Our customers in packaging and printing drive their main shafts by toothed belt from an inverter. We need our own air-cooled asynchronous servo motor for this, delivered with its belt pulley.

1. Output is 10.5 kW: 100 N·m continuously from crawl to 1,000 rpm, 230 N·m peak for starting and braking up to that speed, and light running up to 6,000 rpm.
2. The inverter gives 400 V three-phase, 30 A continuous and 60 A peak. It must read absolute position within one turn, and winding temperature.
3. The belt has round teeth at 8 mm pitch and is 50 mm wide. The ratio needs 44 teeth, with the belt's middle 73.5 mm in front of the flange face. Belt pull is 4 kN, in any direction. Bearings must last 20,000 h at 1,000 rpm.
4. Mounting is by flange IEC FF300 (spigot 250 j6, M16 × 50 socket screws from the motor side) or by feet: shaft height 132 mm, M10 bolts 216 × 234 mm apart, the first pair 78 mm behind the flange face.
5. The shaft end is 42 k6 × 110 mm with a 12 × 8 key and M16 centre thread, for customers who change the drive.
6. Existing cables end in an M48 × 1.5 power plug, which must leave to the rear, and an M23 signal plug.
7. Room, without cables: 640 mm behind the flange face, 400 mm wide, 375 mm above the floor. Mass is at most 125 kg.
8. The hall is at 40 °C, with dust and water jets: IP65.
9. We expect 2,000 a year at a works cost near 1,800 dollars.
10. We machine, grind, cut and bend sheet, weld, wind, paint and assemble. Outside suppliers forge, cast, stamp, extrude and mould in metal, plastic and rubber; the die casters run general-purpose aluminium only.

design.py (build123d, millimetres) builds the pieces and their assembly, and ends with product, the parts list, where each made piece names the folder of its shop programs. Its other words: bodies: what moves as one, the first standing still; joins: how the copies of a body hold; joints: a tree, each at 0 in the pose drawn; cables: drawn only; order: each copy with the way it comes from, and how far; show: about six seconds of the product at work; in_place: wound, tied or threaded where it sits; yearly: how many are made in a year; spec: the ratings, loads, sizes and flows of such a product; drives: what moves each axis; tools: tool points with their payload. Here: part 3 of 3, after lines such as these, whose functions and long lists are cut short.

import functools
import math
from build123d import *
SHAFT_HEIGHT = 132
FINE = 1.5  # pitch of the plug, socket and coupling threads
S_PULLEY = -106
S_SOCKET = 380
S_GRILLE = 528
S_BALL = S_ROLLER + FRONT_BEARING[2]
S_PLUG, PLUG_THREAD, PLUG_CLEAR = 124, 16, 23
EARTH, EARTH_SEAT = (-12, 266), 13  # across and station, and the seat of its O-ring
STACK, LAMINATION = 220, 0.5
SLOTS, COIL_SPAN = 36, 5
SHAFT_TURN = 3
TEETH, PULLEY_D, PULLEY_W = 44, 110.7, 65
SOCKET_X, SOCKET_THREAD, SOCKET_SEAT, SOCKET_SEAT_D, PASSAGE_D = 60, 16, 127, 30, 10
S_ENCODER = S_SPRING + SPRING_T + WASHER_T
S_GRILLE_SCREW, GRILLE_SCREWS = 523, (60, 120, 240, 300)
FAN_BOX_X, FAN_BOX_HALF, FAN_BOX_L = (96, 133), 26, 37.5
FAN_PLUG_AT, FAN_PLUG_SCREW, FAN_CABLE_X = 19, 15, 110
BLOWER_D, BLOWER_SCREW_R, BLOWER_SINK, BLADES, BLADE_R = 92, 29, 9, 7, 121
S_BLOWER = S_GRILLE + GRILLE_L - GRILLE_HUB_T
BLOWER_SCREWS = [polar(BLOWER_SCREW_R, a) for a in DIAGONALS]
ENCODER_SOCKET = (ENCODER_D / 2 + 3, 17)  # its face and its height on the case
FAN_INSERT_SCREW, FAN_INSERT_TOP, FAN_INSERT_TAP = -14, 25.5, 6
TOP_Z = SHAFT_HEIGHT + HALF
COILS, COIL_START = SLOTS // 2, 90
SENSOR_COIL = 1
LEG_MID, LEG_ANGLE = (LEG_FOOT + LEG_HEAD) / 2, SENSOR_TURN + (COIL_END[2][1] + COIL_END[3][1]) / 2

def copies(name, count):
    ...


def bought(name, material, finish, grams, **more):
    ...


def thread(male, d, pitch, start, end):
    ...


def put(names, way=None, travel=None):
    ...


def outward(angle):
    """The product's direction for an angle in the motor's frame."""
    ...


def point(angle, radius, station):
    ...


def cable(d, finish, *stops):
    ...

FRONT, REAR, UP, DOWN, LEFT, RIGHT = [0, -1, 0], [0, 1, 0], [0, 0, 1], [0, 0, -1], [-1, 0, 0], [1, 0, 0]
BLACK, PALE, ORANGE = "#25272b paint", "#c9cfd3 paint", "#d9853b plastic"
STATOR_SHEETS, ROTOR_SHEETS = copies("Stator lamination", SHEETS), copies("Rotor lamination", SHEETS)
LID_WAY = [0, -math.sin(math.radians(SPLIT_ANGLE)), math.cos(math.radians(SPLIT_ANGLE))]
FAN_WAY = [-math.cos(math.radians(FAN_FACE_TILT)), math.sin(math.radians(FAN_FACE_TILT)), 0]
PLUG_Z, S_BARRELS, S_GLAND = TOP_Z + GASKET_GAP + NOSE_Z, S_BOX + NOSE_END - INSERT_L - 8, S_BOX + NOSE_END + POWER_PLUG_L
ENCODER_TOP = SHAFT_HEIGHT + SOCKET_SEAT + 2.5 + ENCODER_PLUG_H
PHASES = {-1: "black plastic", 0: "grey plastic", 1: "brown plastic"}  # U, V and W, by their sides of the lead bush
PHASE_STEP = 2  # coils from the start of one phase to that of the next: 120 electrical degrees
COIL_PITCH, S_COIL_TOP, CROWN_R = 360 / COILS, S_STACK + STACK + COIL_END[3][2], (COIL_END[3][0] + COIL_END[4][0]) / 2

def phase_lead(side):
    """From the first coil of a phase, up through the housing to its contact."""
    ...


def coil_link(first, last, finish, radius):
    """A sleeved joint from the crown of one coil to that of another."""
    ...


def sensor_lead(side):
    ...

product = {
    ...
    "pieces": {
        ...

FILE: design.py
        "Lead bush": bought("insulating snap bush for an 18 mm hole in a 20 mm wall", "PA6", "white plastic", 1.4),
        "Cable sleeve": bought("cable grommet for a 7 mm hole and a 5 mm cable", "rubber NBR", "black rubber", 0.2),
        "Earth terminal": bought("crimp ring terminal M5, bare, 4-6 mm2", "copper, tinned", "tin", 1.5),
        "Blower motor": bought("axial fan with external rotor motor, 400 V 3-phase 0.19 A 90 W, 350 m3/h, IP65, with thermal cut-out", "aluminium", "black paint", 1150,
                               threads=[thread(False, 4, 0.7, (x, y, 0), (x, y, -9)) for x, y in BLOWER_SCREWS]),
        "Impeller": bought("axial fan with external rotor motor, 400 V 3-phase 0.19 A 90 W, 350 m3/h, IP65, with thermal cut-out", "steel", "black paint", 850),
        "Fan socket": bought("angled industrial socket, 3 poles and earth, 400 V 10 A, IP65", "PA6-GF30 V0", "black plastic", 30),
        "Fan insert": bought("angled industrial socket, 3 poles and earth, 400 V 10 A, IP65", "PC V0", "light grey plastic", 14,
                             threads=[thread(False, 3, 0.5, (0, FAN_INSERT_SCREW, FAN_INSERT_TOP), (0, FAN_INSERT_SCREW, FAN_INSERT_TOP - FAN_INSERT_TAP))]),
        "Eye bolt": bought("eye bolt M12 x 17, ring 50 x 30, 220 kg", "forged steel C15E", "#2c343b paint", 111, threads=[thread(True, 12, 1.75, (0, 0, 0), (0, 0, -17))]),
        "Screw plug": bought("screw plug DIN908 M16x1.5, steel, hexagon socket 8", "mild steel S235", BLACK, 22.3, threads=[thread(True, PLUG_THREAD, FINE, (0, 0, -2.25), (0, 0, -12))]),
        "Tag pin": bought("grooved drive pin ISO 8746 3 x 6", "steel", "zinc steel", 0.6),
        "Top screw": bought("countersunk socket screw DIN 7991 M5 x 12", "steel", "zinc steel", 2.2, threads=[thread(True, 5, 0.8, (0, 0, -2.5), (0, 0, -12))]),
        "Foot screw": {"bought": "ISO10642 M8x25"},
        "Cover screw": {"bought": "ISO10642 M5x60", "finish": "#76827f steel"},
        "Blower screw": {"bought": "ISO10642 M4x12"},
        "Bushing bolt": {"bought": "ISO4017 M6x30", "finish": "blackened steel"},
        "Lock washer": bought("split spring lock washer DIN 127 B6, 11.8 x 1.6", "spring steel", "blackened spring steel", 0.9),
        "Earth washer": bought("split spring lock washer DIN 127 B5, 9.2 x 1.2", "spring steel", "zinc steel", 0.4),
        "Plain washer": {"bought": "ISO7089 M3"},
        "Encoder screw": {"bought": "ISO4762 M5x45"},
        "Encoder cover screw": {"bought": "ISO4762 M4x12"},
        "Lid screw": {"bought": "ISO4762 M3x12", "finish": "blackened steel"},
        "Hood screw": {"bought": "ISO4762 M5x16", "finish": "blackened steel"},
        "Earth screw": {"bought": "ISO4762 M5x16", "finish": "zinc steel"},
        "Box screw": {"bought": "ISO7380 M5x20", "finish": "blackened steel"},
        "Grille screw": {"bought": "ISO7380 M4x8", "finish": "zinc steel"},
        "Duct screw": {"bought": "ISO7045 M5x12", "finish": "zinc steel"},
        "Small screw": {"bought": "ISO7045 M3x6", "finish": "zinc steel"},
        "Fan socket screw": {"bought": "ISO7045 M3x8", "finish": "zinc steel"},
    },
    "bodies": {
        "frame": ["Housing-1"],
        "rotor": ["Shaft-1", "Rotor cage-1", *ROTOR_SHEETS, *copies("Balance ring", 2), "Roller bearing inner-1", "Front bearing inner-1", "Rear bearing inner-1", "Bearing spacer-1", "Circlip-1",
                  "Key-1", "Pulley-1", *copies("Pulley rim", 2), "Taper bushing-1", *copies("Lock washer", 3), *copies("Bushing bolt", 3), "Encoder shaft-1", "Encoder screw-1"],
        "blower": ["Impeller-1"],
    },
    # Tie screws, screw plug, eye bolts and the screws of bearing cover, feet, encoder, blower and fan box lid are set in a locking and sealing compound.
    "joins": [
        *[[sheet, "Housing-1", "press"] for sheet in STATOR_SHEETS],  # the housing is heated to 150 C and shrunk over the core
        *[[name, "Housing-1", "press"] for name in ("Flange shield-1", "Rear shield-1")],  # the tie screws draw the spigots home
        *[[name, STATOR_SHEETS[0], "glue"] for name in copies("Slot liner", SLOTS)],  # the impregnating varnish binds liners, wedges and coils to every sheet
        *[[*pair, "glue"] for pair in zip(copies("Slot wedge", SLOTS), copies("Slot liner", SLOTS))],
        *[[f"Stator coil-{k + 1}", f"Slot liner-{(COIL_START * SLOTS // 360 + 2 * k) % SLOTS + 1}", "glue"] for k in range(COILS)],
        ["Temperature sensor-1", f"Stator coil-{SENSOR_COIL + 1}", "glue"],
        *[["Rotor cage-1", sheet, "overmould"] for sheet in ROTOR_SHEETS],
        *[[sheet, "Shaft-1", "press"] for sheet in ROTOR_SHEETS],  # core, balance rings and inner rings are warmed and shrunk on
        *[[name, "Shaft-1", "press"] for name in (*copies("Balance ring", 2), "Roller bearing inner-1", "Front bearing inner-1", "Rear bearing inner-1")],
        ["Roller bearing outer-1", "Flange shield-1", "press"],  # a K6 transition fit, clamped with the ball bearing's ring between cover and cap
        ["Circlip-1", "Shaft-1", "snap"],
        *[["Pulley-1", name, "stake"] for name in copies("Pulley rim", 2)],
        ["Taper bushing-1", "Shaft-1", "press"],  # it slides on, and its bolts wedge it shut in the pulley's taper
        ["Power insert-1", "Power box-1", "press"],  # crush ribs keep it from turning and the circlip keeps it in
        ["Retaining ring-1", "Power box-1", "snap"],
        ["Lead bush-1", "Housing-1", "snap"],
        ["Cable sleeve-1", "Grille-1", "press"],  # buttoned in, with a lip on each side of the wall
        ["Encoder lead plug-1", "Encoder case-1", "press"],  # it latches in its socket
        ["Tag pin-1", "Rear shield-1", "press"],
        ["Rating plate-1", "Lower duct-1", "glue"],
        ["Tag-1", "Rear shield-1", "glue"],
    ],
    "joints": [
        {"name": "shaft", "type": "hinge", "on": "frame", "moves": "rotor", "at": point(0, 0, S_BALL), "axis": FRONT},
        {"name": "blower", "type": "hinge", "on": "frame", "moves": "blower", "at": point(0, 0, S_BLOWER - 50), "axis": REAR},
    ],
    # 100 N m at 1000 rpm is 10.5 kW; the peak holds to 850 rpm; the roller bearing allows 6000 rpm in field weakening.
    "drives": [
        {"joint": "shaft", "by": ["Stator coil-1", "Rotor cage-1"], "rated": 100, "peak": 230, "speed": 6000 * 6, "brake": False},
        {"joint": "blower", "by": ["Blower motor-1", "Impeller-1"], "rated": 0.2, "peak": 0.4, "speed": 2700 * 6, "brake": False},
    ],
    "tools": [{"on": "Pulley-1", "at": point(0, 0, S_PULLEY + PULLEY_W / 2), "payload_kg": 400}],  # the pulley carries no weight, but 4 kN of belt pull
    # Supplies. The inverter, its stop circuit and the blower's protective switch are in a cabinet of their own.
    #   Motor: inverter, 3 x 400 V at 53 Hz, 23 A rated, 49 A peak -> power cable 4 x 6 mm2 -> power plug and insert (70 A) -> leads U, V, W, two coils apart -> six coils in series each, every second one reversed -> star point.
    #   Earth: power cable -> insert -> earth lead -> ring terminal on its own screw in the housing.
    #   Temperature: sensor in the rear coil end -> two leads -> signal contacts of the insert -> the inverter's input, 2 mA.
    #   Encoder: inverter, 7 to 12 V, 80 mA -> encoder cable -> M23 plug and socket -> eight-core lead -> keyed plug on the encoder.
    #   Blower: mains, 3 x 400 V, 0.19 A, 0.55 A stalled -> fan socket -> four-core lead with earth -> blower motor.
    "cables": [
        cable(20, ORANGE, ([0, S_GLAND, PLUG_Z], REAR), ([5, S_GLAND + 64, PLUG_Z + 3], [0.15, 1, 0.12]), ([24, S_GLAND + 128, PLUG_Z + 13], [0.45, 1, 0.1]), ([102, S_GLAND + 200, PLUG_Z + 6], [1, 0.6, -0.2])),
        cable(9, ORANGE, ([-SOCKET_X, S_SOCKET, ENCODER_TOP], UP), ([-52, 370, 347], [0.35, -0.4, 0.85]), ([-23, 344, 382], [0.6, -0.57, 0.55]), ([33, 280, 422], [0.6, -0.75, 0.3])),
        *[phase_lead(side) for side in PHASES],
        *[coil_link(k, k + 3, finish, CROWN_R + 5 * side) for side, finish in PHASES.items() for k in range(side * PHASE_STEP, side * PHASE_STEP + COILS - 3, 3)],
        *[coil_link(k, k + PHASE_STEP, "blue plastic", CROWN_R + 10) for k in (COILS - 3 - PHASE_STEP, COILS - 3)],  # the star point
        cable(4, "#9ab52a plastic", ([-EARTH[0], EARTH[1] + 15, TOP_Z + 2.9], REAR), ([14, S_BARRELS - 20, PLUG_Z - 25], [0, 0.3, 1]), ([8, S_BARRELS, PLUG_Z - 8], REAR)),
        *[sensor_lead(side) for side in (-1, 1)],
        cable(5, "grey plastic", (point(0, ENCODER_SOCKET[0] + 6, S_ENCODER + ENCODER_SOCKET[1]), LEFT), ([-SOCKET_X, S_SOCKET, SHAFT_HEIGHT + 26], UP), ([-SOCKET_X, S_SOCKET, SHAFT_HEIGHT + SOCKET_SEAT - 10], UP)),
        cable(5, "black rubber", (point(0, BLOWER_D / 2 - 4, S_BLOWER - 6), LEFT), (point(0, 72, S_GRILLE + 17), [-0.85, -0.5, 0]), (point(0, 97, S_GRILLE - 8), LEFT),
              (point(0, FAN_CABLE_X, S_GRILLE + 4), REAR), (point(0, FAN_CABLE_X, S_GRILLE + 15), REAR), (point(0, FAN_BOX_X[1], S_GRILLE + FAN_PLUG_AT + 3), LEFT)),
    ],
    "order": [
        {"group": "stator", "steps": [
            put(STATOR_SHEETS[0]), *[put(sheet, REAR, 5) for sheet in STATOR_SHEETS[1:]],
            put(copies("Slot liner", SLOTS), REAR, STACK + 10),
            put(copies("Slot wedge", SLOTS), REAR, STACK + 10),
            *[{"put": [name], "in_place": "wound"} for name in copies("Stator coil", COILS)],
            put("Temperature sensor-1", outward(LEG_ANGLE), 20)]},
        put("Housing-1"),
        put("@stator", REAR, 310),
        put(copies("Foot rail", 2), DOWN, 20),
        put(copies("Foot screw", 6), DOWN, 30),
        {"group": "core", "steps": [put(ROTOR_SHEETS[0]), *[put(sheet, REAR, 5) for sheet in ROTOR_SHEETS[1:]], put("Rotor cage-1", REAR, STACK + 20)]},
        {"group": "rotor", "steps": [
            put("Shaft-1"),
            put("Balance ring-1", REAR, 310),
            put("@core", REAR, 310),
            put("Balance ring-2", REAR, 80),
            put("Inner cap-1", FRONT, 190),
            put(["Front bearing outer-1", "Front bearing inner-1"], FRONT, 180),
            put("Roller bearing inner-1", FRONT, 160),
            put(["Rear bearing outer-1", "Rear bearing inner-1"], REAR, 40),
            # The NU211 comes apart: a stepped mandrel presses its outer ring, with the rollers, into the shield, whose hub stands on the anvil.
            {"group": "flange", "steps": [put("Flange shield-1"), put("Roller bearing outer-1", FRONT, 50), put("Spigot O-ring-1", REAR, 30)]},
            put("@flange", FRONT, 180),
            put("Bearing spacer-1", FRONT, 140),
            put("Circlip-1", FRONT, 140),
            put("Front O-ring-1", FRONT, 140),
            put("Bearing cover-1", FRONT, 140),
            put(copies("Cover screw", 3), FRONT, 70)]},
        put("@rotor", FRONT, 380),
        {"group": "rear", "steps": [put("Rear shield-1"), put("Spigot O-ring-2", FRONT, 20), put("Wave spring-1", FRONT, 50)]},
        put("@rear", REAR, 60),
        put(copies("Tie screw", 4), REAR, 400),
        {"group": "encoder", "steps": [
            put(["Encoder case-1", "Encoder shaft-1"]),
            put(copies("Plain washer", 2), FRONT, 25),
            put("Encoder spring-1", FRONT, 25),
            put(copies("Small screw", 2), FRONT, 25)]},
        put(["Plain washer-3", "Plain washer-4"], REAR, 35),
        put("@encoder", REAR, 50),
        put("Encoder screw-1", REAR, 70),
        put(["Small screw-3", "Small screw-4"], REAR, 45),
        put("Encoder socket-1", UP, 20),
        {"put": ["Encoder lead plug-1"], "path": [[-8, 0, 0], [0, 30, 0]]},
        put("Cover O-ring-1", REAR, 15),
        put("Encoder cover-1", REAR, 20),
        put(copies("Encoder cover screw", 4), REAR, 25),
        put(["Lead O-ring-1", "Earth O-ring-1", "Screw plug-1"], UP, 20),
        put("Top plate-1", UP, 15),
        put("Upper duct-1", UP, 120),
        put(copies("Top screw", 6), UP, 20),
        put(["Earth terminal-1", "Lead bush-1"], UP, 25),
        put("Earth washer-1", UP, 10),
        put("Earth screw-1", UP, 25),
        put("Box gasket-1", UP, 15),
        {"group": "box", "steps": [put("Power box-1"), put("Power insert-1", REAR, 45), put("Retaining ring-1", REAR, 25)]},
        put("@box", UP, 20),
        put(copies("Box screw", 4), UP, 90),
        put("Lid gasket-1", LID_WAY, 40),
        put("Box lid-1", LID_WAY, 40),
        put(copies("Lid screw", 2), LID_WAY, 50),
        put("Lower duct-1", LEFT, 15),
        put("Lower duct-2", RIGHT, 15),
        put([*copies("Duct screw", 6), "Eye bolt-1", "Rating plate-1", "Tag-1"], LEFT, 25),
        put([*copies("Duct screw", 12)[6:], "Eye bolt-2"], RIGHT, 25),
        put("Tag pin-1", LEFT, 15),
        put("Hood-1", REAR, 40),
        put(copies("Hood screw", 4), REAR, 150),
        {"group": "blower", "steps": [
            put("Grille-1"),
            put("Cable sleeve-1", REAR, 35),
            put(["Blower motor-1", "Impeller-1"], FRONT, 60),
            put(copies("Blower screw", 4), REAR, 20),
            put(["Fan socket-1", "Fan insert-1"], FAN_WAY, 15),
            put([*copies("Fan socket screw", 2), "Small screw-7"], FAN_WAY, 40),
            put("Fan gasket-1", REAR, 10),
            put("Fan box lid-1", REAR, 10),
            put(["Small screw-5", "Small screw-6"], REAR, 15)]},
        put("@blower", REAR, 80),
        *[put(f"Grille screw-{k + 1}", outward(a), 15) for k, a in enumerate(GRILLE_SCREWS)],
        put("Key-1", outward(270 + SHAFT_TURN), 15),
        {"group": "pulley", "steps": [put("Pulley-1"), put("Pulley rim-1", FRONT, 10), put("Pulley rim-2", REAR, 10)]},
        put("@pulley", FRONT, 80),
        put("Taper bushing-1", FRONT, 50),
        put(copies("Lock washer", 3), FRONT, 10),
        put(copies("Bushing bolt", 3), FRONT, 40),
        put("Encoder plug-1", UP, 20),
        put(["Power plug-1", "Coupling ring-1"], REAR, 240),
    ],
    "show": [
        {"move": {"blower": 720}, "seconds": 1},
        {"move": {"shaft": 90, "blower": 1440}, "seconds": 0.8},
        {"move": {"shaft": 180, "blower": 2160}, "seconds": 0.8},
        {"move": {"shaft": 900, "blower": 3960}, "seconds": 2},
        {"move": {"shaft": 0, "blower": 5400}, "seconds": 1.6},
    ],
    "spec": {
        "grams": 109000,  # 105 kg for the motor, and 4 kg for pulley, bushing and plugs
        "volts": 400, "ip": 65,
        "mates": [["Flange shield-1", "PCD 300"], ["Shaft-1", "M16"]],
        "loads": [{"on": "Pulley-1", "newtons": 4000, "way": DOWN, "at": point(0, 0, S_PULLEY + PULLEY_W / 2)}, {"joint": "shaft", "newton_metres": 230}],
    },
}
